Hello,

We fit out small coffee bars. We need a robot arm with a gripper that makes pour-over coffee in front of the guests. It picks up a kettle or server, carries it across, tilts it to pour and puts it back. Staff work right beside it, with no fence. We would take 1,000 a year.

At its tool mounting the arm must carry 5 kg, gripper included, at a reach of 700 mm from the base axis. It has to work all round its foot and turn the tool in any direction. Our vessels are round, 90 mm across and hot, and weigh 1.5 kg when full. We want moves of up to 1 m/s and a return to the same place within 0.2 mm, ten hours a day, in rooms of up to 35 °C.

If the power fails or someone presses stop, nothing may drop. The vessel stays held, and the arm stays where it is, even if a person leans on the tool mounting sideways with 150 N. No cable should hang along the arm where it can catch a cup. It gets splashed, and is wiped down with a damp cloth. You will need to work to ISO 10218-1.

One fitter lifts the arm onto the counter, so please keep it under 16 kg with the gripper. The supply is 24 V DC, 200 W in normal work. The control box is a separate order and stands under the counter.

Our counters are already drilled for five M5 screws on a 110 mm circle, at steps of 60°. The sixth place, at the back, is kept for cables. The foot must stay within a 140 mm circle, though plugs may stand out at the back. The tool mounting must follow ISO 9409-1-50-4-M6, as we also own other tools.

Regards

The designer's answer:

**Carrying 5 kg on a 126 mm foot**

The worst pose is the arm stretched out level. Pouring needs the vessel placed and tilted freely, so I take six joints; five would leave one direction of the tool tied to its position. I set the shoulder axis 267 mm above the counter. The elbow is 284.5 up and 53.5 forward of it, and the wrist's cross axis 342.5 along and 77.5 across from the elbow. In a straight line these give 289 + 351 = 640 mm. The tool axis lies 76 further out, so the tool reaches 716 mm while it points down. The flange is 97 mm beyond the cross axis, so the longest lever from the shoulder is 289.5 + 351.2 + √(76² + 97²) = 764 mm.

The payload then asks 5 × 9.81 × 0.764 = 37 N m of the shoulder. With the links and drives I estimate 79 N m there and 41 at the elbow.

Planetary gears are the cheaper-looking route to such torque, but 3 arc minutes of play is 0.6 mm at 700 mm, three times the allowed 0.2. I choose hollow strain wave gears of 100:1, which also leave a way through the middle for wires. At 80% efficiency, with J5 and J6 held to their gear's 14 N m, the joints give:

| Joints | Motor, N m | Joint, rated / peak, N m | Needed to hold, N m |
|---|---|---|---|
| J1, J2 | 1.05 | 84 / 125 | 79 at J2 |
| J3, J4 | 0.6 | 48 / 70 | 41 at J3 |
| J5, J6 | 0.2 | 14 / 36 | 6 at J5 from 5 kg at the flange, plus the wrist |

One size throughout would save drawings, but it loses. The large gear, motor and brake weigh 1.49 kg against 0.55 for the small. Two of them at the wrist add 0.94 × 9.81 × (0.64 + 0.72) = 12.5 N m at the shoulder, which makes 91 against 84. So there are three sizes, each used twice.

The motors are shut in and uncooled, so I hold the shear in the air gap near 16 kPa. The large rotor, 45 mm across and 21 long, gives 1.05 / (π/2 × 0.045² × 0.021) = 15.7 kPa. At 3000 rpm the joints turn at 180°/s.

**A joint that can be run in on the bench**

Each joint is a cartridge. A turned 6061 carrier holds the gear unit, the front bearing and the shrunk-in stator on one axis. Behind them come an end plate with the rear bearing, a spring-applied brake, two magnetic code rings and the driver board. A ground steel tube fixed to the output runs back through the hollow C45 motor shaft. It keeps the wires off the shaft and brings the output's true angle to the read head, so gear wind-up up to the output is measured.

At 15 A the J1 and J2 bridges lose about 4 W. Their encoder plate therefore stands on aluminium walls that lead the heat into the motor housing. The other four plates stand on brass pillars.

Holding 5 kg outstretched for long would bring the J2 housing near 75 °C, which burns a hand. The read heads therefore have a temperature sensor. J2's sits on the plate with the walls, which are 23 mm long and 590 mm² in section: 4 W warm it only 4 × 0.023 / (167 × 0.00059) = 1 K above the housing. At 55 °C the controller ends the move, closes the brakes and rests the motor until it has cooled.

A crossed roller bearing carries each output from one side only. A fork would need a second bearing at the far end, where the boards of shoulder, elbow and wrist are plugged in. With 150 N sideways at 764 mm the shoulder bearing sees 115 N m, or 2 × 115 / 0.062 = 3.7 kN, against a static rating of 15 kN.

**Links that fold past each other**

Upper arm and elbow start beside the joint before them and bend back to the middle plane, so the load stays in line with the base. The forearm swings to one side and is scooped out, so that the wrist can fold in under it. The 76 mm wrist offset leaves 2 mm between two barrels of 74.

These are hollow, bent shapes. High-pressure die casting can't hold the sand cores that they need, and 1,000 a year is too many to weld and straighten. I use gravity die castings in A356 with 3.5 mm walls, bored for the cartridges and painted. The two side pieces are closed boxes: a deck joins their walls, with a window over each barrel. PC-ABS lids cover the openings. Each joint gets a rolled aluminium band that hides its screws.

The foot is 126 mm across, with its sockets over the free sixth place.

**Holding a hot, round vessel**

Straight jaws would touch a 90 mm vessel on two lines and let it roll out. I use bowed jaws lined with silicone to a radius of 41.5 mm. The vessel's 45 is a little more, so it bears near both ends of each pad and centres itself. Two parallelograms with 55 mm links keep the jaws parallel and open the tips to about 150 mm.

One steel worm drives two bronze sectors of a 58-tooth wheel. The gripper drive is rated at 3.3 N m, shared by two fingers: 1.65 / 0.055 = 30 N at each jaw. With a friction of 0.5, two jaws lift 30 N against the vessel's 15. Spur gears would be more efficient, but would let go when the power fails. The worm's lead angle is atan(1/12) = 4.8°, which should hold. Two 3 mm stainless plates carry the pivots, inside a moulded body.

If water halves the friction, the jaws lift only 15 N, with nothing in hand. So each vessel is to wear a collar just above the jaws, which isn't in the model yet, and two are to come with the arm. It is a stainless band lined with silicone and closed by a screw. Its rim stands out 6 mm, past the 1.5 mm pads, and rests on the jaws if the vessel slips. Drawn to 100 N, the band presses with 2π × 100 = 628 N and holds 157 N even at a friction of 0.25. It bears one way only, so the controller tilts a vessel no further than level.

The vessel sits 234 mm beyond the flange, 340 mm from J5. There 1.5 kg asks 5 N m. Gripper and wrist take about 3 more, of 14.

**Wires through turning joints**

Supply, brake line and an RS-485 pair go from board to board through the 10 mm bores, as loose fine-stranded wires tied on both sides of each joint. Slip rings would allow endless turning, but a full turn each way serves the whole counter. The twist is 360° / 0.28 m = 1290° per metre in J1, 1330 in J4 and 2770 in J6, against about 3000 that I expect such wire to bear. J6 has only 8% in hand on that guess, so a twist test must come first; if the wire fails, J6 needs a longer free length or a smaller range. The brake line alone feeds the brakes and enables the motor bridges, so cutting it stops the arm whatever the controller does.

**Building and servicing**

Cartridges are built and tested first. Each goes into its link and is screwed radially. From the base outward, the bus is threaded through the joint, and the next link goes on with its cartridge already in it, is screwed and gets its band. Then the bus is plugged in, except at the tool flange, which is plugged in before it goes on, and lids close the arm. The gripper is built on its back plate and bolted on last. For service, lids come off to reach plugs and boards, and a cartridge comes apart by its screws. J1's board lies over the floor plate, so for that one the arm must come off the counter.

**Against the brief**

- 5 kg at 700 mm: met for reach, with 716 mm while the tool points down and the flange is 170 mm above the counter; the reach is less at other heights. Not shown for load: J2 has only 6% in hand when it holds it outstretched, on estimated masses. The 79 N m must be worked out again from the finished pieces; above 84, the links must get lighter or the drive larger.
- 1.5 kg vessel: met for torque; J5 would bear about 3.3 kg in the jaws, not 5. Missed as drawn for a wet vessel: the jaws lift 15 N against its 15, so it needs the collar.
- All round: met, with a full turn each way in J1. Any direction: met well inside the reach, by J4 to J6; near full stretch the tool can't face every way, and the buyer must be asked whether the vessels' places allow that. There are no hard stops; the controller limits the ranges and keeps the links apart.
- 1 m/s: met by the drives, as J1 alone gives 2.2 m/s at 700 mm. Whether the arm may move that fast beside people is to be tested.
- 0.2 mm: to be tested.
- 150 N sideways, unpowered: not shown for a push across the arm, as the J1 brake holds 1.2 × 100 = 120 N m against 115, with only 4% in hand for wear. Missed for a level push in the arm's own plane: with the loaded arm slanting, J2 can see √(115² + 79²) = 140 N m and J3 √(71² + 41²) = 82, against brakes of 120 and 70, which may slip. I estimate 50 MPa and almost 3 mm of give from the upper arm; both are to be tested.
- Nothing drops: met for the arm, as the J2 and J3 brakes hold 120 and 70 N m, against 79 and 41. Missed as yet for the vessel: without power only the worm holds it, and a well-greased mesh may creep under vibration.
- No hanging cable: met up to the flange, missed beyond it, where a short lead loops outside to the gripper.
- Ten hours a day at 35 °C: to be tested. If it holds 5 kg outstretched for long, the arm has to rest on its brakes, as the controller keeps the J2 housing to 55 °C. Whether a working day calls for such rests must be worked out; if so, J2 needs a larger motor or better cooling. If every cycle uses the full ranges, the wires in J1, J4 and J6 are wearing parts.
- Splashes and wiping: not shown, and to be tested once the sealing is better. The joints' bearings are sealed, but the lids have no gaskets and the gripper's body is open round its links, so the arm mustn't be hosed and needs better sealing.
- ISO 10218-1: to be assessed. Contact is sensed from motor current, without torque sensors. With no hard stops, the controller's limits must be safety-rated.
- 16 kg: not shown. The budget is 13.1 kg; the pieces add up to about 14.5, and must be added up again with the parts listed below.
- 24 V: met. 200 W in normal work: to be tested.
- Counter holes, 140 mm circle and tool mounting: met, with five holes at 60° steps on 110 mm, a foot of 126 mm, and four M6 on 50 mm with a 63 mm pilot.

**To be done next**

None of this is in the model below yet, and all of it holds up release.

1. Stronger brakes: over 1.4 N m in J1 and J2 and 0.82 in J3 and J4, plus a margin for wear. The gears must be checked for that load, and the added weight eats into J2's 6%.
2. A spring-applied brake on the gearmotor, so that the worm can't creep. Behind the motor there are only 7 mm, so it makes the gripper longer, and J5's load must be worked out again.
3. Blows and pinches must be measured and the speed near people set by them, perhaps below 1 m/s.
4. A moulded cover over the gripper's lead. Its shape and fixing must clear the plug and the links as they open.
5. The vessels' collar. It is worked out above but not drawn, and its hold on a hot, wet vessel is to be tested.
6. Gaskets under the lids, and a shield for the gripper's board.

design.py (build123d, millimetres) builds the pieces and their assembly, and ends with product, the parts list, where each made piece names the folder of its shop programs. Its other words: bodies: what moves as one, the first standing still; joins: how the copies of a body hold; joints: a tree, each at 0 in the pose drawn; loops: pins that close a linkage; couples: gears, screws, belts and cables; order: each copy with the way it comes from, and how far; show: about six seconds of the product at work; stands: false if it is held, hung or bolted down; mounted: what a wall, door or bench holds; carries: the load of its use; yearly: how many are made in a year; spec: the ratings, loads, sizes and flows of such a product; drives: what moves each axis; tools: tool points with their payload; harnesses: wires and cables with their ends, holds and runs, cut to length; tolerances: datums, sizes and fits that matter, by piece. Part 1 of 4:

FILE: design.py
"""Six-axis collaborative arm, 5 kg at 700 mm, with a two-finger gripper and bowed jaws for coffee vessels."""

import math
from collections import defaultdict
from dataclasses import dataclass
from functools import cache

from build123d import *


# ---------------------------------------------------------------- axes
SHOULDER_HEIGHT = 267
UPPER_ARM_RISE, UPPER_ARM_OFFSET = 284.5, 53.5
FOREARM_LENGTH, FOREARM_OFFSET = 342.5, 77.5
FLANGE_DROP, WRIST_OFFSET = 97, 76
POSE = {"J1": 3.5, "J2": -28, "J3": -37.5, "J4": -1.5, "J5": 65.5, "J6": -3, "grip": 9}
# The ranges are the controller's, which also keeps the links from meeting; there are no hard stops.
LIMITS = {"J1": (-360, 360), "J2": (-118, 120), "J3": (-225, 11), "J4": (-360, 360), "J5": (-97, 180), "J6": (-360, 360), "grip": (-5.5, 42)}

# ---------------------------------------------------------------- fits and standard parts
PILOT_PLAY, NECK_PLAY = 0.04, 0.1  # on the diameter of a spigot: in a turned bore, and in a link, whose sunk screws centre it
PRESS, BEARING_FIT = 0.02, 0.012
SHRINK_FIT, SHRINK_BAND = 0.09, 0.02  # of a stator, and what its seat may be over size and still grip when hot
DOWEL_POSITION, PIN_POSITION = 0.02, 0.015  # zones that the holes of a pair of pins lie in: pressed into one piece, and through two
LEAD_IN = 0.4
DRILL_POINT = 140
# Every screw inside the arm and the gripper is set with medium thread locker, but for those that bear on plastics.
PITCH = {2: 0.4, 2.5: 0.45, 3: 0.5, 4: 0.7, 5: 0.8, 6: 1, 8: 1}
CLEARANCE = {2: 2.4, 2.5: 2.9, 3: 3.4, 4: 4.5, 5: 5.5, 6: 6.6}
CAP_HEAD = {2: (3.8, 2, 1.5), 2.5: (4.5, 2.5, 2), 3: (5.5, 3, 2.5), 4: (7, 4, 3)}  # ISO 4762: across, high, key
BUTTON_HEAD = {2.5: (4.7, 1.4, 1.5), 3: (5.7, 1.65, 2), 4: (7.6, 2.2, 2.5), 6: (10.5, 3.3, 4)}  # ISO 7380
SUNK_HEAD = {2.5: (5.6, 1.55, 1.5), 3: (6.7, 1.85, 2)}  # ISO 10642
BEARINGS = {"6805": (25, 28.8, 37, 7), "6705": (25, 27.4, 32, 4), "6803": (17, 19.9, 26, 5), "6701": (12, 13.9, 18, 4),
            "685": (5, 6.9, 11, 5), "684": (4, 5.6, 9, 4)}  # bore, inner ring, outside, width
SEALED_BEARINGS = ("6805", "6705", "6803", "6701")


# ---------------------------------------------------------------- drives
@dataclass(frozen=True)
class ScrewCircle:
    """A circle of screws."""
    count: int
    d: float
    length: float
    across: float
    start: float = 0


@dataclass(frozen=True)
class Bridge:
    """Two rows of three transistors, one on each side of the motor socket's pins."""
    transistor: str
    row: float  # from the pins
    pitch: float  # of the three legs
    pad: tuple  # the gap pad under a row, before it is squeezed


@dataclass(frozen=True)
class Drive:
    """A joint cartridge. Its Z runs from the output edge of the silver band back to the driver board."""
    name: str
    gear: int  # size of the strain wave gear
    outside: float
    band: float
    band_seam: float  # angle
    neck: float  # length of a link's seat under the band
    radial: ScrewCircle  # through a link's neck; across is the seat's bore
    dowel: float  # angle
    roller: tuple  # crossed roller bearing: rollers, race, outside
    roller_rating: tuple  # kN, dynamic and static
    levels: tuple  # z of the inner ring's face, the race, the inner and the outer ring's back, the carrier's face, and the cup's boss
    outer_screws: ScrewCircle
    inner_screws: ScrewCircle
    cup: tuple  # diameter, length, boss
    ring: tuple  # circular spline: outside behind its flange, width of the teeth
    stator: tuple  # outside, bore, stack, end turns
    rotor_bore: float
    front_bearing: str
    brake: tuple  # outside, length, N m
    pillars: float  # circle
    plate: str  # size of the encoder plate
    bridge: Bridge
    torque: tuple  # N m: the motor's rated, the gear's average and repeated peak
    bus: tuple  # contacts for each pole of the supply, in and onward
    fuse: float  # amps, of the onward supply; none where its wires bear the box's breaker
    grams: tuple  # the roller bearing's outer and inner ring, circular spline, cup, wave generator, motor, brake
    walls: tuple = ()  # angles from and to; the encoder plate stands on these in place of pillars

    seat = property(lambda s: s.radial.across)
    neck_d = property(lambda s: s.outside - 2.2)
    skirt_d = property(lambda s: s.outside - 2 * BAND_T - 0.2)
    can_d = property(lambda s: s.stator[0] + 11)
    front = property(lambda s: BEARINGS[s.front_bearing])
    shoulder_d = property(lambda s: math.floor(s.front[1]))
    board_d = property(lambda s: s.pillars + 2 * BOARD_RIM)
    plate_screws = property(lambda s: ScrewCircle(3, 2.5, 8, s.stator[0] + 6, 90))
    brake_screws = property(lambda s: ScrewCircle(3, 2.5, 12, s.brake[0] - 6, 30))
    race_ahead = property(lambda s: s.z_race < s.z_cup)  # of the cup; else it lies round the cup
    rated = property(lambda s: round(min(s.torque[0] * RATIO * EFFICIENCY, s.torque[1])))
    amps = property(lambda s: round(s.torque[0] / TORQUE_CONSTANT, 1))
    stator_seat = property(lambda s: s.stator[0] - SHRINK_FIT)
    groove = property(lambda s: s.roller[0] * math.sqrt(0.5))
    nose_d = property(lambda s: s.roller[1] + 10 * s.race_ahead)
    z_inner = property(lambda s: s.levels[0])
    z_race = property(lambda s: s.levels[1])
    z_inner_end = property(lambda s: s.levels[2])
    z_outer = property(lambda s: s.neck + 1)
    z_outer_end = property(lambda s: s.levels[3])
    z_carrier = property(lambda s: s.levels[4])
    z_cup = property(lambda s: s.levels[5])
    z_hub = property(lambda s: s.z_cup + CUP_BOSS_T)
    z_ring = property(lambda s: s.z_gear - s.ring[1])
    z_gear = property(lambda s: s.z_cup + s.cup[1])
    z_wall = property(lambda s: s.z_gear + LIP + s.front[3])
    z_stack = property(lambda s: s.z_wall + 0.5 + s.stator[3])
    z_plate = property(lambda s: s.z_stack + s.stator[2] + s.stator[3] + 1)
    z_brake = property(lambda s: s.z_plate + LIP + PLATE_RIM)
    z_rear = property(lambda s: s.z_brake - BRAKE_SPIGOT - REAR[3])
    z_encoder = property(lambda s: s.z_brake + s.brake[1] + BRAKE_GAP)
    z_output_ring = property(lambda s: s.z_encoder + TRACK_T + RUNNING_GAP)
    z_steady = property(lambda s: s.z_output_ring + RING_HUB[1] + RUNNING_GAP)
    z_top = property(lambda s: s.z_steady + TRACK_T)
    z_board = property(lambda s: s.z_top + ENCODER_PLATE_T + BOARD_GAP)


# The three cartridges and all that lies inside them
RATIO, EFFICIENCY, JOINT_SPEED = 100, 0.8, 180
TORQUE_CONSTANT = 0.07  # N m for each A rms: at 3000 rpm the windings give 18 V peak between two leads, and the rated current asks 3 V more
LIP, PLATE_RIM, SKIRT, RUNNING_GAP = 1.5, 3, 6, 0.5
BAND_T, BAND_GAP, BAND_SCREW_ANGLE = 0.5, 0.5, 12
CUP_BOSS_T, FLANGE_HUB = 3.5, 16
CAM_T, CAM_SCREWS = 4, ScrewCircle(4, 2.5, 8, 20.5)
TUBE_BORE, TUBE_D, TUBE_SEAT, TUBE_COLLAR, TUBE_PRESS = 10, 12, 12.5, 14.5, 0.045
SEAL = (TUBE_D, 16, 3)
REAR_BEARING, STEADY_BEARING = "6803", "6701"  # of the motor shaft, and of the cable tube
REAR, STEADY = BEARINGS[REAR_BEARING], BEARINGS[STEADY_BEARING]
WAVE_T = 0.5  # the rear bearing holds the shaft both ways; the front one slides in its seat, against a wave washer
SHAFT_BORE, SHAFT_FLATS, SHAFT_THREAD = 13, 16.2, (16, 0.75, 7)  # the thread: diameter, pitch, length
BRAKE_BORE, BRAKE_SPIGOT, BRAKE_SCREW_SEAT, BRAKE_GAP = 22, 1, 7.5, 2.5  # the gap keeps the code rings out of the coil's field
BRAKE_HUB, BRAKE_DISC = (21, 19.8, 6), (1.5, 2, 0.1)  # outside, across flats, length; z in the brake, thick, play to each side
ENCODER_D, TRACK_T, RING_HUB = 30, 2, (26, 3.5)
READ_HEAD, READ_HEAD_SCREWS, READ_HEAD_PEGS = (6.5, 18, 8.5), (7, 5.2), (2, 14)  # screws: apart, grip; pegs: diameter and length, apart
ENCODER_PLATE_T, STEADY_BOSS = 3, 22
PLATE_WALL, PLATE_WALL_SCREW = (60, 70.5), 35  # inside and outside, between the brake and the end plate's screws; length of the screws through it
WIRE_NECK = (6.5, 9, 1, 5.5)  # on the encoder plate: bore, outside, height of its foot and of its tongue
MOTOR_LEAD_ANGLE, BRAKE_LEAD_ANGLE, ENCODER_ANGLE, BUS_IN_ANGLE, BUS_OUT_ANGLE = 60, 283, 262, 335, 210
LEAD_NOTCH = (8, 6)  # wide, and deep inside the stator's rim
RIM_NOTCHES = {MOTOR_LEAD_ANGLE: 8, 270: 17, BUS_IN_ANGLE: 13}  # widths: for the motor's leads, the brake's and read head's, and the bus with its plug
RIM_NOTCH_DEPTH, RIM_NOTCH_CORNER = 6.5, 2.5
BOARD_T, BOARD_RIM, BOARD_HOLE, BOARD_GAP = 1.6, 3.5, 13, 3
LARGE_BRIDGE, SMALL_BRIDGE = Bridge("CSD18540Q5B", 5.5, 6, (6, 16.5, 2.5)), Bridge("CSD18543Q3A", 4.1, 5, (3.5, 14, 2.5))
MOTOR_PINS = 13.2  # MR30: behind the socket's mouth
# Sockets on the boards, all entered from the side: x and y of the mouth, and the angle that it faces.
# J1 takes the bus in and J2 passes it on; J3 is for the motor, J4 the brake, J5 the encoder.
BOARD_SOCKETS = {
    "Large driver board": {"J1": (*polar(25, BUS_IN_ANGLE), BUS_IN_ANGLE), "J2": (*polar(19, BUS_OUT_ANGLE), BUS_OUT_ANGLE - 180),
                           "J3": (-1, 20, 30), "J4": (6.5, -23.5, 270), "J5": (-4, -23.5, 270)},
    "Medium driver board": {"J1": (*polar(23, BUS_IN_ANGLE), BUS_IN_ANGLE), "J2": (*polar(15.5, BUS_OUT_ANGLE), BUS_OUT_ANGLE - 180),
                            "J3": (-3, 16.5, 30), "J4": (5.5, -20, 270), "J5": (-4.5, -20, 270)},
    "Tool board": {"J1": (-6, -19, 180), "J2": (7, 13, 0)},
    "Gripper board": {"J1": (-19, 4.5, 180), "J3": (0, 18, 90)}}
BOARD_SOCKETS["Small driver board"] = BOARD_SOCKETS["Medium driver board"] | {"J1": (17.5, 1.5, 285)}
BUS_PEGS = (1.7, 3.22, 2.5)  # Nano-Fit: hole, behind the mouth, pitch of the pins
DOWEL, DOWEL_SEAT = (3, 6), 3.5
SPLINE_DOWEL_PLAY = 0.1  # the pilot centres the circular spline and its screws carry the torque; the dowel only clocks it
KEY_NOTCH = (3.2, 4.5)
LARGE = Drive("Large", 25, outside=96, band=44, band_seam=250, neck=9, radial=ScrewCircle(12, 3, 8, 88), dowel=15,
              roller=(4, 62, 85), roller_rating=(9.6, 15), levels=(5, 10.6, 14.5, 26, 33, 13),
              outer_screws=ScrewCircle(12, 3, 25, 78, 7.5), inner_screws=ScrewCircle(12, 4, 10, 48), cup=(62, 22, 40), ring=(72, 8),
              stator=(72, 46, 21, 4.5), rotor_bore=25, front_bearing="6805", brake=(56, 12, 1.2), pillars=66, plate="Large", bridge=LARGE_BRIDGE,
              torque=(1.05, 86, 125), bus=(4, 4), fuse=0, grams=(300, 190, 130, 50, 105, 525, 190), walls=((-9, 9), (70, 250)))
MEDIUM = Drive("Medium", 17, outside=84, band=42, band_seam=90, neck=9, radial=ScrewCircle(8, 3, 8, 76), dowel=292.5,
               roller=(3, 57, 76), roller_rating=(6.5, 10), levels=(4, 17, 21.5, 23, 26.5, 7),
               outer_screws=ScrewCircle(8, 3, 20, 69, 11.25), inner_screws=ScrewCircle(12, 3, 8, 51), cup=(43, 26.5, 28), ring=(56, 6.5),
               stator=(60, 38, 18, 4), rotor_bore=25, front_bearing="6805", brake=(48, 12, 0.7), pillars=56, plate="Small", bridge=SMALL_BRIDGE,
               torque=(0.6, 51, 70), bus=(4, 2), fuse=10, grams=(180, 175, 120, 25, 40, 305, 135))
SMALL = Drive("Small", 14, outside=74, band=36, band_seam=30, neck=8, radial=ScrewCircle(6, 2.5, 8, 66, 30), dowel=120,
              roller=(2.5, 49, 66), roller_rating=(4.7, 7), levels=(3.5, 15, 18.5, 20, 23, 6),
              outer_screws=ScrewCircle(6, 2.5, 16, 60, 15), inner_screws=ScrewCircle(8, 3, 8, 43), cup=(36, 23.5, 23), ring=(48, 6),
              stator=(50, 30, 8, 4), rotor_bore=23, front_bearing="6705", brake=(44, 11, 0.3), pillars=56, plate="Small", bridge=SMALL_BRIDGE,
              torque=(0.2, 14, 36), bus=(2, 1), fuse=5, grams=(120, 115, 80, 15, 25, 105, 90))

# ---------------------------------------------------------------- links
WALL, COVER_WALL, RIM_LIP, COVER_LIP = 3.5, 2.2, 2, 1.2
ROUND = math.sqrt(0.5)  # fullness of a true ellipse; more is squarer
FOOT_D, FOOT_T, FOOT_CIRCLE = 126, 8, 110
FOOT_ANGLES = (150, 210, 270, 330, 30)
FLOOR_D, FLOOR_T, FLOOR_RECESS = 102, 2, 2.3
FLOOR_SCREWS = ScrewCircle(3, 2.5, 6, 95, 0)
SOCKET_BOSS = (44, 54, 60, 41)  # wide, high, face from the axis, middle height
SOCKET_WINDOW, SOCKET_SCREWS = (24, 44, 6), (34, 40)
SOCKET_PLATE_T, SOCKET_PITCH, SOCKET_THREAD, PLUG_LEAN = 2, 23, 16, 18
EARTH_LUG = (0, -38, 10, 6, 14)  # x, y, width, z from and to
BASE_HEIGHT = 155
J2_OUT, J3_OUT, J4_OUT, J5_OUT, J6_OUT = 76, 68, 165, 20, 68  # output edge of each band, along its axis
UPPER_ARM_CROSS, ELBOW_CROSS = 111, 72  # where each link turns back to the middle plane
UPPER_ARM_SIDE, ELBOW_SIDE, WRIST_SIDE = 19, 20, 24
UPPER_ARM_DOME, ELBOW_DOME, WRIST_DOME = 20, 22, 10
WRIST_TOP = 28
# Each side piece is a closed box: a deck under its cover joins its walls, with a window over each barrel.
SIDE_COVER_H, DECK_T = 8, 4
UPPER_ARM_WINDOW, ELBOW_WINDOW, WINDOW_STRAIGHT = 44, 36, 14
ELBOW_SPAN = math.hypot(FOREARM_OFFSET, ELBOW_CROSS)
CAP_TILT = 30
TIE_MOUNT, WRIST_FLAT = (12.5, 3.2), (32.3, 140)  # square, high; the flat for one in the wrist: from the axis, angle
EAR_W, EAR_T, COVER_PILOT, COVER_FLOOR = 8, 7, (5, 1.5), 1.5
COVER_PLAY = 0.4  # of a pilot in its ear, for the moulding's scatter

# Sections of the bent links: x and z inside the bend, x and z outside it, front y, back y, fullness.
SHOULDER_ROWS = [
    (48, -112, -48, -112, -48, 48, ROUND), (48, -103, -48, -103, -48, 48, ROUND), (45, -86, -49, -86, -48, 48, ROUND),
    (35, -70, -52, -62, -48, 48, ROUND), (27, -61, -56, -34, -48, 48, 0.75), (24, -56, -58, -2, -48, 48, 0.8),
    (23, -52, -51, 29, -48, 48, 0.8), (24, -50, -29, 45, -48, 48, 0.75), (26, -48, -2, 48, -48, 48, ROUND),
    (29, -48, 17, 48, -48, 48, ROUND), (32, -48, 32, 48, -48, 48, ROUND)]
UPPER_ARM_ROWS = [
    (76, 159, 76, 63, -48, 48, ROUND), (68, 159, 58, 63, -48, 48, ROUND), (60, 159, 34, 65, -47, 47, ROUND),
    (53, 160, 0, 67, -46, 46, ROUND), (48, 163, -32, 80, -45, 45, ROUND), (46, 169, -45, 114, -45, 45, ROUND),
    (45, 180, -45, 158, -45, 45, ROUND), (42, 198, -48, 194, -53, 42, ROUND), (32, 217, -58, 226, -71, 29, ROUND),
    (21, 228, -69, 256, -88, 10, ROUND), (16, 234, -73, 288, -96, -5, 0.8), (16, 238, -60, 319, -96, -11, 0.8),
    (18, 241, -26, 327, -96, -11, ROUND), (22, 242.5, 2, 326.5, -95.5, -11.5, ROUND), (26, 242.5, 26, 326.5, -95.5, -11.5, ROUND)]
ELBOW_ROWS = [(*row, -FOREARM_OFFSET - MEDIUM.outside / 2, -FOREARM_OFFSET + MEDIUM.outside / 2, fullness) for *row, fullness in (
    (68, -114, 68, -30, ROUND), (60, -114, 48, -30, ROUND), (53, -114, 24, -30, ROUND), (48, -114, -4, -30, ROUND), (45, -115, -31, -41, 0.75),
    (43, -117, -42, -65, 0.75), (42, -119, -42, -90, ROUND), (42, -121, -42, -108, ROUND), (42, -123, -42, -123, ROUND))]
# Sections of the forearm before its scoop is cut: z, left x, x of the widest line, half width, fullness left and right.
FOREARM_ROWS = [
    (177.5, -42, 0, 42, ROUND, ROUND), (168, -42, 0, 42, ROUND, ROUND), (154, -46, -2, 42, ROUND, 0.75), (138, -57, -10, 42, ROUND, 0.9),
    (119, -71, -30, 40, 0.75, 1.4), (97, -81, -54, 39, 0.8, 1.9), *((z, -86, -66, 38, 0.8, 2.2) for z in (72, 48, 24, 0))]
SCOOP = (-56, 125, 56, 2.5, 8)  # side x, end z, corner radius, crown, edge radius
FOREARM_SEAM = -76
# Sections of the wrist's bridge: y, x from and to, z from and to.
BRIDGE_ROWS = [(-8, 20.5, 39.5, -35, 35), (-30, 20.5, 39.5, -32, 27), (-50, 20.5, 38.5, -29, 21), (-72, 20.5, 36, -27, 18)]

# ---------------------------------------------------------------- tool flange, ISO 9409-1-50-4-M6
TOOL_PILOT, TOOL_RECESS, TOOL_CIRCLE, TOOL_DOWEL = (63, 2.2), (31.5, 6), 50, 6
TOOL_LENGTH = FLANGE_DROP - J6_OUT
TOOL_FLOOR = 12.5
TOOL_SOCKET = (36.3, 18, 8, 13)  # face from the axis, height, thread, spot face
TOOL_BOARD = (58, 20)  # diameter, flat
TOOL_BOARD_HOLES, TOOL_BOARD_TIE = [(-12, 12), (12, -12)], (-22, -4)
SPACER_T, TOOL_SPACER_T = 0.5, 2.5

# ---------------------------------------------------------------- gripper: X across, Y up from the flange, Z to the front
COUPLING_T, COUPLING_RIM, COUPLING_BORE = 6, 2, 24
LUG = (12, 10, 24)  # wide, high, from the middle
BODY_TOP, BODY_WAIST, BODY_SIDE, BODY_BOTTOM = (42, -6.3), (49.5, -45), (51.5, -84), (32.5, -103)
BODY_HALF, BODY_EDGE, BODY_DRAFT = 19, 5, 2
BODY_SLOT = (8, -56, 7.6)  # the links' way out: from x, under y, half width
BODY_MOUTH = (32.5, 10.5)  # half sizes of the frame's way in
BODY_SCREWS = [(side * x, y) for x, y in ((34, -26), (41.5, -53), (41.5, -80)) for side in (1, -1)]
GROMMET = (-35, 7, 46.9, -24)  # y, hole, x, angle
LEAD_D = 4.5
OUTER_PIVOT, INNER_PIVOT, LINK_LENGTH = (35, -59), (20, -74), 55
KNEE = (20, -48)
LINK_T, TONGUE_T, FORK_GAP, JAW_GAP = 14, 6, 6.2, 6.1
OUTER_LINK_W, INNER_LINK_W = 13, 11
OUTER_FORKS, INNER_FORKS = (16.5, 9.5), (15, 30)  # depth from each pin
PIN_D, BUSH_D, FRAME_PIN_LENGTH, DRIVE_PIN = 4, 5.5, 20, (3, 10)
FRAME_GAP, FRAME_T = 14.4, 3
FRAME_OUTLINE = [(9, -34), (9, -6), (31, -6), (39, -24), (39, -29), (30, -33), (30, -44), (46, -49), (46, -85), (24, -90)]
FINGER_PIN = (INNER_PIVOT[0] - OUTER_PIVOT[0], INNER_PIVOT[1] - OUTER_PIVOT[1])
JAW_FACE, JAW_W, JAW_TOP, TANG = -27.5, 17, -21.5, 22
JAW_SCREWS = [(JAW_FACE + JAW_W / 2, JAW_TOP - 6), (JAW_FACE + JAW_W / 2, JAW_TOP - 16)]
BOW = (-118, 43, 52, -146)  # centre y, inner and outer radius, tip y
PAD_T, PAD_ARC = 1.5, (-35, 80)
BUMPER = (4, 22, -55, 2)  # thick, long, middle y, corner
MODULE, TEETH, PRESSURE_ANGLE, BACKLASH = 1, 58, 20, 0.12
WORM_D = 2 * OUTER_PIVOT[0] - MODULE * TEETH
WORM_LEAD = math.pi * MODULE
WORM_HELIX = math.degrees(math.atan(MODULE / WORM_D))
WORM_HALF, WORM_HUB, WORM_TOP, WORM_FOOT, WORM_SCREW = 7, 9, 20, -13, 14  # from the mesh
THRUST_BEARING, FOOT_BEARING_SUNK = (5, 11, 4.5), 0.5  # F5-11M takes the worm's thrust as the jaws squeeze
SECTOR_SPAN, SECTOR_MIDDLE, SECTOR_HUB, SECTOR_NOTCH = 74, 162, 16, 5
GEARMOTOR = (20, 32, 14, 14.5, 3, 14)  # diameter, length, flange from the face, its screws from the axis, shaft, its length
FLAT_DEPTH = 0.5  # on its shaft
MOTOR_FACE = OUTER_PIVOT[1] + WORM_TOP + BEARINGS["685"][3] + 1
MOTOR_BLOCK_SCREWS, FOOT_BLOCK_SCREWS = [(-14.5, -30), (14.5, -30)], [(0, -82)]
BLOCK_DOWEL, MOTOR_BLOCK_DOWELS, FOOT_BLOCK_DOWELS = 2.5, [(-10, -36), (10, -36)], [(-5, -83), (5, -83)]
FOOT_BLOCK = (15, 14)
LUG_SCREWS = [(side * LUG[2], -COUPLING_T - 5.5) for side in (1, -1)]
GRIPPER_BOARD = (56, 52, -43, 1)  # wide, high, middle y, thick
GRIPPER_BOARD_HOLES = [(x, y) for x in (-24, 24) for y in (-22, 22)]


# ================================================================ features
@dataclass
class Holes:
    """Like holes. Each runs from its place along that place's -Z."""
    places: list
    d: float
    depth: float
    tapped: bool = False
    reamed: bool = False
    through: bool = False
    sink: float = 0  # diameter of a countersink
    counterbore: tuple = ()  # diameter, depth
    runout: float = 0.6  # drilled beyond a reamer's end
    point: float = DRILL_POINT

    drill = property(lambda s: s.d - PITCH[s.d] if s.tapped else round(s.d - 0.2, 1) if s.reamed else s.d)
    drilled = property(lambda s: s.depth + (0 if s.through else 1.6 * PITCH[s.d] if s.tapped else s.runout * s.reamed))


def around(circle, z, up=True):
    """Places on a screw circle, facing +Z or -Z."""
    return [Rot(Z=circle.start + k * 360 / circle.count) * Pos(circle.across / 2, 0, z) * Rot(X=0 if up else 180) for k in range(circle.count)]


def radial(angles, d, z):
    """Places on a cylinder, facing outward."""
    return [Rot(Z=angle) * Pos(d / 2, 0, z) * Rot(Y=90) for angle in angles]


def spots(points, z, up=True):
    return [Pos(x, y, z) * Rot(X=0 if up else 180) for x, y in points]


def polar(radius, angle):
    return radius * math.cos(math.radians(angle)), radius * math.sin(math.radians(angle))


def broken(profile):
    """A closed profile of (diameter, z) or (diameter, z, chamfer), with its chamfers drawn out."""
    points = []
    for k, (d, z, *edge) in enumerate(profile):
        for other in (profile[k - 1], profile[(k + 1) % len(profile)]) if edge else ():
            share = edge[0] / math.hypot((other[0] - d) / 2, other[1] - z)
            points.append((d + (other[0] - d) * share, z + (other[1] - z) * share))
        points += [] if edge else [(d, z)]
    return points


def half_section(profile):
    return Face(Wire.make_polygon([(d / 2, 0, z) for d, z in broken(profile)]))


def turned(profile):
    return Solid.revolve(half_section(profile), 360, Axis.Z)


def ring_profile(inside, outside, z0, z1):
    return [(inside, z0), (outside, z0), (outside, z1), (inside, z1)]


def drill(*patterns):
    """Cuts holes in the piece that is being built."""
    cutters = []
    for holes in patterns:
        d, depth = holes.d, holes.depth
        if holes.counterbore:
            mouth = [(holes.counterbore[0], 0), (holes.counterbore[0], -holes.counterbore[1]), (d, -holes.counterbore[1])]
        else:
            mouth = [(holes.sink + 0.4, 0.2), (d, (d - holes.sink) / 2)] if holes.sink else [(d, 0)]
        point = holes.drill / 2 / math.tan(math.radians(holes.point / 2))
        pilot = [(holes.drill, -depth), (holes.drill, -holes.drilled)] if holes.drilled > depth else []
        end = [(0, -depth)] if holes.through else [*pilot, (0, -holes.drilled - point)]
        cutter = turned([(0, 0.3), (mouth[0][0], 0.3), *mouth, (d, -depth), *end]).clean()
        cutters += [place * cutter for place in holes.places]
    add(cutters, mode=Mode.SUBTRACT)


def bar(a, b, width):
    """A flat bar with round ends about two points."""
    a, b = Vector(*a), Vector(*b)
    along = (b - a).normalized() * width / 2
    side = Vector(-along.Y, along.X)
    return Face(Wire([Edge.make_line(a - side, b - side), Edge.make_three_point_arc(b - side, b + along, b + side),
                      Edge.make_line(b + side, a + side), Edge.make_three_point_arc(a + side, a - along, a - side)]))


def both_sides(points):
    """A symmetric outline from its right half, anticlockwise."""
    return [(-x, y) for x, y in points] + points[::-1]


# ================================================================ joint cartridges
def neck_angles(drive, blocked=()):
    angles = [drive.radial.start + k * 360 / drive.radial.count for k in range(drive.radial.count)]
    return [angle for angle in angles if angle not in blocked]


def band_angles(drive):
    return [drive.band_seam - BAND_SCREW_ANGLE, drive.band_seam + BAND_SCREW_ANGLE]


def seat_levels(drive, output):
    """On the output or the fixed side: z of the link's shoulder, of its screws, of its dowel and of its end."""
    levels = (0, drive.neck / 2, drive.neck - 2.6, drive.neck)
    return levels if output else tuple(drive.band - z for z in levels)


def seat_holes(drive, output):
    _, screws, dowel, _ = seat_levels(drive, output)
    return [Holes(radial(neck_angles(drive), drive.seat, screws), drive.radial.d, 6, tapped=True),
            Holes(radial([drive.dowel], drive.seat, dowel), DOWEL[0] - PRESS, DOWEL_SEAT + 0.5, reamed=True, runout=0, point=118)]


def pillar_circle(drive):
    return ScrewCircle(3, 2.5, PLATE_WALL_SCREW if drive.walls else 12, drive.pillars)


def between_screws(screws, z):
    """The place of the dowel that clocks a screw circle."""
    return around(ScrewCircle(1, *DOWEL, screws.across, screws.start + 180 / screws.count), z, False)


def carrier_profile(drive):
    stop, bore, bearing, floor = drive.band - drive.neck, drive.stator_seat, drive.front[2] + BEARING_FIT, drive.z_gear + LIP - WAVE_T
    front, end, spigot, coils, room = drive.z_outer_end - 2, drive.z_plate + LIP, drive.seat - NECK_PLAY, drive.stator[0] - 2, drive.ring[0] + 0.5
    return [(drive.roller[2], front, LEAD_IN), (drive.neck_d, front, LEAD_IN), (drive.neck_d, stop), (spigot, stop), (spigot, drive.band, LEAD_IN),
            (drive.can_d, drive.band), (drive.can_d, end, LEAD_IN), (bore, end, LEAD_IN), (bore, drive.z_stack), (coils, drive.z_stack),
            (coils, drive.z_wall), (bearing, drive.z_wall, LEAD_IN), (bearing, floor), (drive.front[2] - 3, floor), (drive.front[2] - 3, drive.z_gear),
            (room, drive.z_gear), (room, drive.z_carrier, LEAD_IN), (drive.roller[2], drive.z_carrier)]


def outer_screw_seat(drive):
    return drive.z_outer + drive.outer_screws.d + 0.5


def carrier_holes(drive):
    end, outer = drive.z_plate + LIP, drive.outer_screws
    rear = around(drive.plate_screws, end) + (around(pillar_circle(drive), end) if drive.pillars > drive.stator[0] else [])
    return [Holes(around(outer, drive.z_carrier, False), outer.d, outer_screw_seat(drive) + outer.length + 1.2 - drive.z_carrier, tapped=True),
            Holes(between_screws(outer, drive.z_carrier), DOWEL[0] - PRESS, DOWEL_SEAT, reamed=True),
            Holes(rear, 2.5, 6, tapped=True), *seat_holes(drive, False)]


def carrier(drive):
    """Holds the gear unit, the front bearing and the stator on one axis."""
    with BuildPart() as piece:
        revolve(half_section(carrier_profile(drive)), Axis.Z)
        drill(*carrier_holes(drive))
    return piece.part


def flange_profile(drive):
    spigot, end, face, nose = drive.seat - NECK_PLAY, drive.neck + SKIRT, drive.z_outer - RUNNING_GAP, drive.nose_d + 0.6
    return [(TUBE_SEAT, 0, 0.3), (spigot, 0, LEAD_IN), (spigot, drive.neck), (drive.skirt_d, drive.neck), (drive.skirt_d, end, LEAD_IN),
            (drive.seat + 1, end, LEAD_IN), (drive.seat + 1, face + 2), (drive.seat - 3, face), (nose, face, LEAD_IN), (nose, drive.z_inner),
            (FLANGE_HUB - PILOT_PLAY, drive.z_inner), (FLANGE_HUB - PILOT_PLAY, drive.z_hub, LEAD_IN), (TUBE_SEAT, drive.z_hub)]


def flange_holes(drive):
    screws = drive.inner_screws
    return [Holes(around(screws, 0, False), CLEARANCE[screws.d], drive.z_inner, through=True),
            Holes(between_screws(screws, 0), DOWEL[0] - PRESS, drive.z_inner, reamed=True, through=True),
            Holes(radial(band_angles(drive), drive.skirt_d, drive.neck + SKIRT / 2 + 0.5), 2.5, 3, tapped=True, through=True), *seat_holes(drive, True)]


def output_flange(drive):
    """Is screwed to the gear unit's inner ring, and carries the next link; its skirt carries the band."""
    with BuildPart() as piece:
        revolve(half_section(flange_profile(drive)), Axis.Z)
        drill(*flange_holes(drive))
    return piece.part


def tube_profile(drive, stock=0):
    """stock: what is left on the diameters for grinding."""
    seat, shank, end = TUBE_SEAT + TUBE_PRESS + stock, TUBE_D - BEARING_FIT + stock, drive.z_steady + STEADY[3]
    return [(TUBE_BORE, -LIP, 0.8), (TUBE_COLLAR, -LIP), (TUBE_COLLAR, 0), (seat, 0), (seat, drive.z_hub), (shank, drive.z_hub + 1),
            (shank, end - 1), (shank - 0.6, end), (TUBE_BORE, end, 0.2)]


def cable_tube(drive):
    """Keeps the wires off the motor shaft, and brings the output's angle back to its code ring. It is hard and ground under the seal's lip."""
    with BuildPart() as piece:
        revolve(half_section(tube_profile(drive)), Axis.Z)
    return piece.part


def shaft_thread(drive):
    """z of the thread's two ends."""
    end = drive.z_encoder + TRACK_T - RUNNING_GAP
    return end, end - SHAFT_THREAD[2]


def shaft_profile(drive):
    front, rear, hub, (end, last) = drive.front[0] + BEARING_FIT, REAR[0] + BEARING_FIT, REAR[0] - PRESS, shaft_thread(drive)
    seat, rotor_end = drive.rotor_bore - 0.05, drive.z_stack + drive.stator[2]  # room for the rotor's adhesive
    run_out, z_hub = last - 2 * SHAFT_THREAD[1], drive.z_brake - BRAKE_SPIGOT
    return [(SHAFT_BORE, drive.z_gear, 0.2), (front, drive.z_gear, 0.3), (front, drive.z_wall), (drive.shoulder_d, drive.z_wall),
            (drive.shoulder_d, drive.z_stack), (seat, drive.z_stack), (seat, rotor_end, LEAD_IN), (REAR[0] + 2.5, rotor_end), (REAR[0] + 2.5, drive.z_rear),
            (rear, drive.z_rear), (rear, z_hub), (hub, z_hub + 0.5), (hub, run_out - 0.5), (SHAFT_THREAD[0], run_out), (SHAFT_THREAD[0], end, 0.5), (SHAFT_BORE, end, 0.2)]


def shaft_holes(drive):
    return [Holes(around(CAM_SCREWS, drive.z_gear, False), CAM_SCREWS.d, 5, tapped=True)]


def motor_shaft(drive):
    with BuildPart() as piece:
        revolve(half_section(shaft_profile(drive)), Axis.Z)
        with Locations((0, 0, drive.z_brake - BRAKE_SPIGOT)), PolarLocations(SHAFT_FLATS / 2, 2):  # the flats drive the brake's hub
            Box(2, REAR[0], 20, align=(Align.MIN, Align.CENTER, Align.MIN), mode=Mode.SUBTRACT)
        drill(*shaft_holes(drive))
    return piece.part


def end_plate_profile(drive):
    z, spigot, seat, boss, front = drive.z_plate, drive.stator_seat - PILOT_PLAY, REAR[2] - BEARING_FIT, REAR[2] + 4, drive.z_rear - LIP
    return [(REAR[2] - 3, front), (boss, front, 0.3), (boss, z), (spigot, z, 0.3), (spigot, z + LIP), (drive.can_d, z + LIP), (drive.can_d, drive.z_brake, 0.3),
            (seat, drive.z_brake, 0.3), (seat, drive.z_rear), (REAR[2] - 3, drive.z_rear)]


def end_plate_holes(drive):
    pillars, thick = around(pillar_circle(drive), drive.z_brake), PLATE_RIM + LIP
    return [Holes(around(drive.plate_screws, drive.z_brake), CLEARANCE[2.5], PLATE_RIM, through=True),
            Holes(pillars, CLEARANCE[2.5], PLATE_RIM, through=True) if drive.pillars > drive.stator[0] else Holes(pillars, 2.5, thick, tapped=True, through=True),
            Holes(around(drive.brake_screws, drive.z_brake), 2.5, thick, tapped=True, through=True)]


def lead_notch(drive):
    """The two ends of the middle line of the notch for the motor's leads."""
    return polar(drive.stator[0] / 2 - LEAD_NOTCH[1] + LEAD_NOTCH[0] / 2, MOTOR_LEAD_ANGLE), polar(drive.can_d / 2 + LEAD_NOTCH[0], MOTOR_LEAD_ANGLE)


def end_plate(drive):
    """Closes the motor. One bore takes the rear bearing and the brake's spigot, which shuts it in."""
    with BuildPart() as piece:
        revolve(half_section(end_plate_profile(drive)), Axis.Z)
        extrude(Pos(Z=drive.z_plate) * bar(*lead_notch(drive), LEAD_NOTCH[0]), drive.z_brake - drive.z_plate, mode=Mode.SUBTRACT)
        drill(*end_plate_holes(drive))
    return piece.part


def band(drive):
    """The silver band: a rolled strip, sprung over the joint, that hides both screw circles."""
    with BuildPart() as piece:
        strip = half_section(ring_profile(drive.skirt_d, drive.skirt_d + 2 * BAND_T, BAND_GAP, drive.band - BAND_GAP))
        revolve(Rot(Z=drive.band_seam + 0.5) * strip, Axis.Z, 359)
        drill(Holes(band_screw_places(drive), CLEARANCE[2.5], 1, through=True))
    return piece.part


def band_screw_places(drive):
    return radial(band_angles(drive), drive.skirt_d + 2 * BAND_T, drive.neck + SKIRT / 2 + 0.5)


def rim_notches(drive):
    """Ways for the leads that come from under the encoder plate and the board."""
    with BuildSketch(mode=Mode.PRIVATE) as notches:
        for angle, wide in RIM_NOTCHES.items():
            with PolarLocations(drive.board_d / 2, 1, angle):
                RectangleRounded(2 * RIM_NOTCH_DEPTH, wide, RIM_NOTCH_CORNER)
    return notches.sketch


def encoder_plate_profile(drive):
    (bore, neck, foot, tongue), top = WIRE_NECK, drive.z_top + ENCODER_PLATE_T
    seat, floor = STEADY[2] - BEARING_FIT, drive.z_steady + STEADY[3]
    return [(seat, drive.z_steady, 0.3), (STEADY_BOSS, drive.z_steady, 0.3), (STEADY_BOSS, drive.z_top), (drive.board_d, drive.z_top, 0.3), (drive.board_d, top, 0.3),
            (STEADY[2] + 1, top), (STEADY[2] + 1, top + foot), (neck, top + foot), (neck, top + tongue), (bore, top + tongue),
            (bore, floor + RUNNING_GAP, 0.5), (STEADY[2] - 2, floor + RUNNING_GAP), (STEADY[2] - 2, floor), (seat, floor)]


def plate_wall_profile(drive):
    inside, outside = PLATE_WALL
    return [(inside, drive.z_brake, 0.3), (outside, drive.z_brake, 0.3), (outside, drive.z_top), (inside, drive.z_top)]


def read_head_place(drive):
    """Under the encoder plate; Z points away from it."""
    return Rot(Z=ENCODER_ANGLE) * Pos(ENCODER_D / 2 + RUNNING_GAP + READ_HEAD[0] / 2, 0, drive.z_top) * Rot(X=180)


def read_head_spots(apart, z):
    return spots([(0, -apart / 2), (0, apart / 2)], z)


def encoder_plate_holes(drive):
    head, (peg, apart) = read_head_place(drive), READ_HEAD_PEGS
    foot = drive.z_brake if drive.walls else drive.z_top
    return [Holes(around(pillar_circle(drive), foot, False), 2.7, drive.z_top + ENCODER_PLATE_T - foot, through=True),
            Holes([head * spot for spot in read_head_spots(READ_HEAD_SCREWS[0], 0)], 2, ENCODER_PLATE_T, tapped=True, through=True),
            Holes([head * spot for spot in read_head_spots(apart, 0)], peg, ENCODER_PLATE_T, reamed=True, through=True)]


def encoder_plate(drive):
    """Holds the cable tube's bearing and the read head on one centre, and takes the bridge's heat; the large one's walls lead that into the motor's housing.
    Its bore keeps the wires off the turning tube, and they are tied to the tongue that is left of its neck."""
    with BuildPart() as piece:
        revolve(half_section(encoder_plate_profile(drive)), Axis.Z)
        for start, end in drive.walls:
            revolve(Rot(Z=start) * half_section(plate_wall_profile(drive)), Axis.Z, end - start)
        with Locations(Rot(Z=BUS_OUT_ANGLE) * Pos(-WIRE_NECK[0] / 4, 0, drive.z_top + ENCODER_PLATE_T + WIRE_NECK[2])):
            Box(*[WIRE_NECK[1] + 1] * 3, align=(Align.MIN, Align.CENTER, Align.MIN), mode=Mode.SUBTRACT)
        extrude(Pos(Z=drive.z_top) * rim_notches(drive), ENCODER_PLATE_T, mode=Mode.SUBTRACT)
        drill(*encoder_plate_holes(drive))
    return piece.part


def peg_holes(board, ref, contacts):
    """For the two pegs of a Nano-Fit socket."""
    (x, y, facing), (d, behind, pitch) = BOARD_SOCKETS[board][ref], BUS_PEGS
    return Holes([Pos(x, y, BOARD_T) * Rot(Z=facing) * Pos(-behind, side * pitch * (contacts + 1) / 2) for side in (1, -1)], d, BOARD_T, through=True)


def driver_board(drive):
    with BuildPart() as piece:
        with BuildSketch():
            Circle(drive.board_d / 2)
            Circle(BOARD_HOLE / 2, mode=Mode.SUBTRACT)
            add(rim_notches(drive), mode=Mode.SUBTRACT)
        extrude(amount=BOARD_T)
        drill(Holes(around(pillar_circle(drive), BOARD_T), 2.7, BOARD_T, through=True),
              *(peg_holes(f"{drive.name} driver board", ref, contacts) for ref, contacts in zip(("J1", "J2"), drive.bus)))
    return piece.part


def make_large_carrier():
    return carrier(LARGE)


def make_medium_carrier():
    return carrier(MEDIUM)


def make_small_carrier():
    return carrier(SMALL)


def make_large_output_flange():
    return output_flange(LARGE)


def make_medium_output_flange():
    return output_flange(MEDIUM)


def make_small_output_flange():
    return output_flange(SMALL)


def make_large_cable_tube():
    return cable_tube(LARGE)


def make_medium_cable_tube():
    return cable_tube(MEDIUM)


def make_small_cable_tube():
    return cable_tube(SMALL)


def make_large_motor_shaft():
    return motor_shaft(LARGE)


def make_medium_motor_shaft():
    return motor_shaft(MEDIUM)


def make_small_motor_shaft():
    return motor_shaft(SMALL)


def make_large_end_plate():
    return end_plate(LARGE)


def make_medium_end_plate():
    return end_plate(MEDIUM)


def make_small_end_plate():
    return end_plate(SMALL)


def make_large_encoder_plate():
    return encoder_plate(LARGE)


def make_small_encoder_plate():
    return encoder_plate(SMALL)


def make_large_band():
    return band(LARGE)


def make_medium_band():
    return band(MEDIUM)


def make_small_band():
    return band(SMALL)


def make_large_driver_board():
    return driver_board(LARGE)


def make_medium_driver_board():
    return driver_board(MEDIUM)


def make_small_driver_board():
    return driver_board(SMALL)


# ---------------------------------------------------------------- bought parts of a cartridge
# The gear comes as a unit: its maker joins cup and circular spline to the two rings of the bearing, and centres the mesh. The wave generator comes loose.
def make_roller_outer(drive):
    race, outside, middle, groove, screws = drive.roller[1] + 0.2, drive.roller[2] - PRESS, drive.z_race, drive.groove, drive.outer_screws
    front, back, room = [(race, drive.z_outer)], [(race, drive.z_outer_end)], drive.cup[0] + 3
    if drive.race_ahead:
        front = [(race, drive.z_inner + RUNNING_GAP), (drive.nose_d - 0.4, drive.z_inner + RUNNING_GAP, 0.5), (drive.nose_d - 0.4, drive.z_outer)]
        back = [(room, drive.z_outer_end), (room, drive.z_inner_end, 0.5), (race, drive.z_inner_end)]
    with BuildPart() as piece:
        revolve(half_section([*front, (outside, drive.z_outer, 1.7), (outside, drive.z_outer_end, 0.5), *back,
                              (race, middle + groove), (race + 2 * groove, middle), (race, middle - groove)]), Axis.Z)
        drill(Holes(around(screws, drive.z_outer, False), CLEARANCE[screws.d], drive.z_outer_end - drive.z_outer, through=True,
                    counterbore=(CAP_HEAD[screws.d][0] + 0.5, outer_screw_seat(drive) - drive.z_outer)))
    return piece.part


def roller_holes(drive):
    screws = drive.inner_screws
    return Holes(around(screws, drive.z_inner, False), screws.d, screws.length + 1.2 - drive.z_inner, tapped=True)


def make_roller_inner(drive):
    race, z, middle, groove, end = drive.roller[1], drive.z_inner, drive.z_race, drive.groove, drive.z_inner_end
    web, room = drive.z_cup + LIP, drive.cup[0] + 1.5
    skirt = [] if drive.race_ahead else [(room, end), (room, web)]
    with BuildPart() as piece:  # the rollers are drawn as one ring
        revolve(half_section([(FLANGE_HUB, z, LEAD_IN), (race, z, 0.5), (race, middle - groove), (race + 2 * groove, middle), (race, middle + groove), (race, end),
                              *skirt, (drive.cup[2], web, 0.3), (drive.cup[2], drive.z_cup), (FLANGE_HUB, drive.z_cup)]), Axis.Z)
        drill(roller_holes(drive), Holes(between_screws(drive.inner_screws, z), DOWEL[0] + PILOT_PLAY, DOWEL_SEAT))
    return piece.part


def make_flexspline(drive):
    cup, boss, bore, z, teeth, end = drive.cup[0], drive.cup[2], FLANGE_HUB + 0.5, drive.z_cup, drive.z_ring, drive.z_gear - RUNNING_GAP
    with BuildPart() as piece:  # 200 teeth, drawn as a plain band
        revolve(half_section([(bore, z), (boss, z, 0.3), (boss, z + 2), (cup, z + 2, 0.8), (cup, teeth), (cup + 1, teeth), (cup + 1, end),
                              (cup - 0.8, end, 0.3), (cup - 0.8, z + 2.4, 0.6), (boss, z + 2.4), (boss, drive.z_hub), (bore, drive.z_hub)]), Axis.Z)
    return piece.part


def make_circular_spline(drive):
    bore, room, flange, screws = drive.cup[0] + 1.1, drive.cup[0] + 4, drive.roller[2] - PRESS, drive.outer_screws
    z, thick, end = drive.z_outer_end, drive.z_carrier - drive.z_outer_end, drive.z_gear - RUNNING_GAP
    with BuildPart() as piece:  # 202 teeth, drawn as a plain bore
        revolve(half_section([(room, z), (flange, z), (flange, drive.z_carrier, 0.5), (drive.ring[0], drive.z_carrier), (drive.ring[0], end, 0.5),
                              (bore, end), (bore, drive.z_ring), (room, drive.z_ring)]), Axis.Z)
        drill(Holes(around(screws, z, False), CLEARANCE[screws.d], thick, through=True),
              Holes(between_screws(screws, z), DOWEL[0] + SPLINE_DOWEL_PLAY, thick, through=True))
    return piece.part

def make_wave_generator(drive):
    outside, z, shaft, ball = drive.cup[0] - 0.9, drive.z_gear, drive.front[0], drive.cup[0] / 11
    front, back, race = drive.z_ring + 0.5, z - RUNNING_GAP, outside - 2
    with BuildPart() as piece:  # the oval cam is drawn round
        revolve(half_section([(SHAFT_BORE, z - CAM_T), (shaft + 1, z - CAM_T), (shaft + 1, front), (race - 1.6 * ball, front), (race - 1.6 * ball, back),
                              (drive.shoulder_d, back), (drive.shoulder_d, z + LIP), (shaft + PRESS, z + LIP), (shaft + PRESS, z),
                              (SEAL[1], z, 0.3), (SEAL[1], z - SEAL[2]), (SHAFT_BORE, z - SEAL[2])]), Axis.Z)
        with Locations((0, 0, (front + back) / 2)), PolarLocations(race / 2 - 0.4 * ball, 17):
            Sphere(ball / 2, rotation=(0, 0, 90))
        revolve(half_section([(race, front), (outside, front, 0.5), (outside, back), (race, back)]), Axis.Z)
        drill(Holes(around(CAM_SCREWS, z - CAM_T, False), CLEARANCE[CAM_SCREWS.d], CAM_T, through=True))
    return piece.part


def make_shaft_seal():
    """Its lip leans toward the gear's grease, at Z = 0."""
    bore, outside, width = SEAL
    with BuildPart() as piece:
        revolve(half_section([(bore - 0.1, 0.6), (bore + 0.8, 0.4), (outside - 1.6, width - 1), (outside - 1.6, 0), (outside + PILOT_PLAY, 0, 0.2),
                              (outside + PILOT_PLAY, width), (bore + 1.6, width)]), Axis.Z)
    return piece.part


def make_stator(drive):
    outside, bore, stack, turns = drive.stator
    with BuildPart() as piece:
        revolve(half_section(ring_profile(bore, outside, drive.z_stack, drive.z_stack + stack)), Axis.Z)
        with BuildSketch(Plane.XY.offset(drive.z_stack - turns)), PolarLocations((outside + bore) / 4 - 0.5, 18, MOTOR_LEAD_ANGLE):  # coils
            RectangleRounded((outside - bore) / 2 - 3, bore / 6.5, 1.5)
        extrude(amount=stack + 2 * turns)
    return piece.part


def make_rotor(drive):
    outside, stack = drive.stator[1] - 1, drive.stator[2]
    with BuildPart() as piece:
        with BuildSketch(Plane.XY.offset(drive.z_stack)):
            Circle(outside / 2)
            Circle(drive.rotor_bore / 2, mode=Mode.SUBTRACT)
            with PolarLocations(outside / 2, 16):  # gaps between the magnets
                Rectangle(3, 1, mode=Mode.SUBTRACT)
        extrude(amount=stack)
    return piece.part


def make_brake_body(drive):
    (outside, length, _), (lift, thick, play) = drive.brake, BRAKE_DISC
    z, spigot, room = drive.z_brake, REAR[2] - PILOT_PLAY, outside - 11
    with BuildPart() as piece:  # spigot, pressure plate, room for the disc, armature and coil
        revolve(half_section([(BRAKE_BORE, z - BRAKE_SPIGOT), (spigot, z - BRAKE_SPIGOT, 0.2), (spigot, z), (outside, z), (outside, z + length, 0.5), (BRAKE_BORE, z + length),
                              (BRAKE_BORE, z + lift + thick + play), (room, z + lift + thick + play), (room, z + lift - play), (BRAKE_BORE, z + lift - play)]), Axis.Z)
        drill(Holes(around(drive.brake_screws, z + length), CLEARANCE[2.5], length, through=True, counterbore=(5, length - BRAKE_SCREW_SEAT)))
    return piece.part


def two_flats(d, across):
    with BuildSketch(mode=Mode.PRIVATE) as outline:
        Circle(d / 2)
        Rectangle(across, d + 1, mode=Mode.INTERSECT)
    return outline.face()


def make_brake_hub():
    outside, flats, length = BRAKE_HUB
    with BuildPart() as piece:
        revolve(half_section([(0, 0), (flats - 0.4, 0), (outside + 1, 1.5), (outside + 1, length - 1), (flats - 0.4, length), (0, length)]), Axis.Z)
        extrude(two_flats(outside, flats), length, mode=Mode.INTERSECT)
        extrude(two_flats(REAR[0], SHAFT_FLATS + PRESS), length, mode=Mode.SUBTRACT)
    return piece.part


def make_brake_disc(drive):
    """Slides along its hub's flats, and so finds its own place between the brake's faces."""
    with BuildPart() as piece:
        with BuildSketch(Plane.XY.offset(drive.z_brake + BRAKE_DISC[0])):
            Circle(drive.brake[0] / 2 - 6)
            add(two_flats(BRAKE_HUB[0] + PILOT_PLAY, BRAKE_HUB[1] + PILOT_PLAY), mode=Mode.SUBTRACT)
        extrude(amount=BRAKE_DISC[1])
    return piece.part


def make_motor_ring(drive):
    """Its sleeve is the shaft's nut, and clamps the brake's hub and the rear bearing. Z = 0 is the front of its track."""
    foot, (d, _, length) = drive.z_brake - BRAKE_SPIGOT + BRAKE_HUB[2] - drive.z_encoder, SHAFT_THREAD
    with BuildPart() as piece:
        revolve(half_section([(REAR[0], foot, 0.3), (BRAKE_HUB[1], foot), (BRAKE_HUB[1], 0), (ENCODER_D, 0), (ENCODER_D, TRACK_T), (d, TRACK_T),
                              (d, TRACK_T + 1 - length), (REAR[0], TRACK_T + 1 - length)]), Axis.Z)
        drill(Holes(around(ScrewCircle(2, 2, 0, ENCODER_D - 7), TRACK_T), 2, TRACK_T, through=True))  # for a pin spanner
    return piece.part


def output_ring_hole():
    return Holes(radial([0], RING_HUB[0], RING_HUB[1] / 2), 2.5, (RING_HUB[0] - TUBE_D) / 2 + 0.3, tapped=True, through=True)


def make_output_ring():
    (hub, high), inside = RING_HUB, STEADY_BOSS + 2 * RUNNING_GAP
    with BuildPart() as piece:
        revolve(Rot(Z=90) * half_section([(TUBE_D, 0, 0.3), (hub, 0), (hub, high), (ENCODER_D, high), (ENCODER_D, high + TRACK_T), (inside, high + TRACK_T),
                                          (inside, high), (TUBE_D, high)]), Axis.Z)
        drill(output_ring_hole())
    return piece.part


def make_read_head():
    (peg, apart), high = READ_HEAD_PEGS, READ_HEAD[2]
    with BuildPart() as piece:
        Box(*READ_HEAD, align=(Align.CENTER, Align.CENTER, Align.MIN))
        with Locations(read_head_spots(apart, 0)):
            Cylinder((peg - PRESS) / 2, peg, align=(Align.CENTER, Align.CENTER, Align.MAX))
        drill(Holes(read_head_spots(READ_HEAD_SCREWS[0], high), CLEARANCE[2], high, through=True, counterbore=(4.2, high - READ_HEAD_SCREWS[1])))
    return piece.part


def make_gap_pad(bridge):
    with BuildPart() as piece:
        Box(*bridge.pad, align=(Align.CENTER, Align.CENTER, Align.MIN))
    return piece.part


def pillar_hole(drive):
    return Holes([Pos(Z=drive.z_top - drive.z_brake)], 2.5, 6, tapped=True)


def pillar_stud(drive):
    return 8 if drive.pillars > drive.stator[0] else 4.5


def make_pillar(drive):
    with BuildPart() as piece:
        with BuildSketch():
            RegularPolygon(2.25, 6, major_radius=False, rotation=30)
        extrude(amount=drive.z_top - drive.z_brake)
        Cylinder(1.25, pillar_stud(drive), align=(Align.CENTER, Align.CENTER, Align.MAX))
        drill(pillar_hole(drive))
    return piece.part


# ================================================================ standard parts
def make_ring(inside, outside, length):
    with BuildPart() as piece:
        revolve(half_section(ring_profile(inside, outside, 0, length)), Axis.Z)
    return piece.part


def make_bearing_ring(number, outer):
    bore, inner, outside, width = BEARINGS[number]
    ball = (outside - bore) / 10
    race = lambda d: [(d, 0), (d, width / 2 - ball), (d + 2 * ball, width / 2), (d, width / 2 + ball), (d, width)]
    with BuildPart() as piece:  # the balls are drawn as a ridge on the inner ring
        revolve(half_section([(outside, 0, 0.3), (outside, width, 0.3), *race(inner + 0.1)[::-1]] if outer else [(bore, 0, 0.3), *race(inner), (bore, width, 0.3)]), Axis.Z)
    return piece.part


def make_wave_washer(seat):
    return make_ring(seat - 4, seat - 0.2, WAVE_T)


def make_thrust_washer(turning):
    """One half of the worm's thrust bearing."""
    bore, outside, high = THRUST_BEARING
    ridge = lambda z: [(outside, z), (outside - 2, z), ((bore + outside) / 2, high / 3), (bore + 2, z)]
    with BuildPart() as piece:  # the balls are drawn as a ridge under the shaft's washer
        revolve(half_section([(bore, high / 2), (bore, high), (outside, high), *ridge(high / 2)] if turning else ring_profile(bore + 0.2, outside, 0, high / 3)), Axis.Z)
    return piece.part


def make_bush(length):
    with BuildPart() as piece:
        revolve(half_section([(*corner, 0.25) for corner in ring_profile(PIN_D + PILOT_PLAY, BUSH_D + PRESS, 0, length)]), Axis.Z)
    return piece.part


def make_pin(d, length):
    """ISO 2338 m6. A hole that is to hold it is reamed 0.02 under size."""
    with BuildPart() as piece:
        revolve(half_section([(0, 0), (d, 0, d / 10), (d, length, d / 10), (0, length)]), Axis.Z)
    return piece.part


def make_screw(kind, d, length):
    across, high, key = {"Cap": CAP_HEAD, "Button": BUTTON_HEAD, "Sunk": SUNK_HEAD, "Set": {2.5: (2.5, 2, 1.3), 3: (3, 2, 1.5)}}[kind][d]
    head = {"Cap": [(d, 0), (across, 0), (across, high, d / 10)], "Sunk": [(d, -high), (across, 0)], "Set": [(d, 0)],
            "Button": [(d, 0), (across, 0), (across, 0.15 * high), (0.8 * across, 0.65 * high), (0.48 * across, high)]}[kind]
    with BuildPart() as piece:
        revolve(half_section([(0, -length), (d, -length, d / 10), *head, (0, head[-1][1])]), Axis.Z)
        with BuildSketch(Plane.XY.offset(head[-1][1])):
            RegularPolygon(key / 2, 6, major_radius=False)
        extrude(amount=-0.6 * high, mode=Mode.SUBTRACT)
    return piece.part


# ================================================================ skin
def eased(rows):
    """The rows with one more between each two, on curves that never overshoot them."""
    rates = [[v - u for u, v in zip(a, b)] for a, b in zip(rows, rows[1:])]
    slopes = [rates[0], *([2 * p * q / (p + q) if p * q > 0 else 0 for p, q in zip(a, b)] for a, b in zip(rates, rates[1:])), rates[-1]]
    middles = [[(a + b) / 2 + (p - q) / 8 for a, b, p, q in zip(rows[k], rows[k + 1], slopes[k], slopes[k + 1])] for k in range(len(rates))]
    rows = [row for pair in zip(rows, middles) for row in pair] + [rows[-1]]
    return [(rows[max(k - 1, 0)], row, rows[min(k + 1, len(rows) - 1)]) for k, row in enumerate(rows)]


def quarters(near, far, half, widest=None):
    """Start, corner and end of each quarter of a section through two opposite points, half to each side of its widest line."""
    near, far, half = Vector(near), Vector(far), Vector(half)
    middle = Vector(widest) if widest else (near + far) / 2
    return [(near, near + half, middle + half), (middle + half, far + half, far), (far, far - half, middle - half), (middle - half, near - half, near)]


def oval(corners, fullness):
    """A closed section of four conics; its near and its far half each have a fullness."""
    return Wire([Edge.make_bezier(*points, weights=[1, fullness[k in (1, 2)], 1]) for k, points in enumerate(corners)])


def row_quarters(row):
    y = (row[4] + row[5]) / 2
    return quarters((row[0], y, row[1]), (row[2], y, row[3]), (0, row[5] - y, 0))


def row_marks(row):
    """Start and middle of each quarter, with the way round the section there."""
    return [mark for a, corner, b in row_quarters(row) for mark in ((a, corner - a), ((a + corner * 2 * row[6] + b) / (2 + 2 * row[6]), b - a))]


def inner_quarters(before, row, after, wall):
    """A section that lies one wall under the skin, measured square to it."""
    marks, points = row_marks(row), []
    middle = (marks[0][0] + marks[4][0]) / 2
    for (at, round_way), (last, _), (following, _) in zip(marks, row_marks(before), row_marks(after)):
        normal = (middle - at if row in (before, after) else round_way.cross(following - last)).normalized()
        points.append(at + normal * math.copysign(wall, normal.dot(middle - at)))
    return [(a, (mid * (2 + 2 * row[6]) - a - b) / (2 * row[6]), b) for a, mid, b in zip(points[::2], points[1::2], points[2::2] + points[:1])]


def bend(rows, wall):
    """A tube that flows round its corners; with a wall, the room inside it."""
    return Solid.make_loft([oval(inner_quarters(before, row, after, wall) if wall else row_quarters(row), (row[6], row[6])) for before, row, after in eased(rows)])


def side_piece(plane, across, span, thick, high, wall):
    """The flat-sided, domed arm between a joint's output and the link's cross barrel."""
    tray = plane.offset(wall) * Solid.extrude(bar((0, 0), (span, 0), across - 2 * wall), (0, 0, thick - wall))
    return tray.fuse(plane.offset(thick) * dome(across, span, high, 0.75, wall))


def dome(across, span, high, fullness, wall):
    """A crowned lid on Z = 0 over a circle, or over two that lie span apart."""
    radius, high = across / 2 - wall, high - wall
    crown = Edge.make_bezier((0, radius, 0), (0, radius - 0.05 * high, high), (0, 0, high), weights=[1, fullness, 1])
    half = Face(Wire([crown, Edge.make_line((0, 0, high), (0, 0, 0)), Edge.make_line((0, 0, 0), (0, radius, 0))]))
    if not span:
        return Solid.revolve(Rot(Z=45) * half, 360, Axis.Z)
    end, flank, turn = Solid.revolve(half, 180, Axis.Z), Solid.extrude(half, (span, 0, 0)), Pos(X=span) * Rot(Z=180)
    return end.fuse(flank, turn * end, turn * flank).clean()


def barrel(plane, across, z0, z1):
    return plane * turned(ring_profile(0, across, z0, z1))
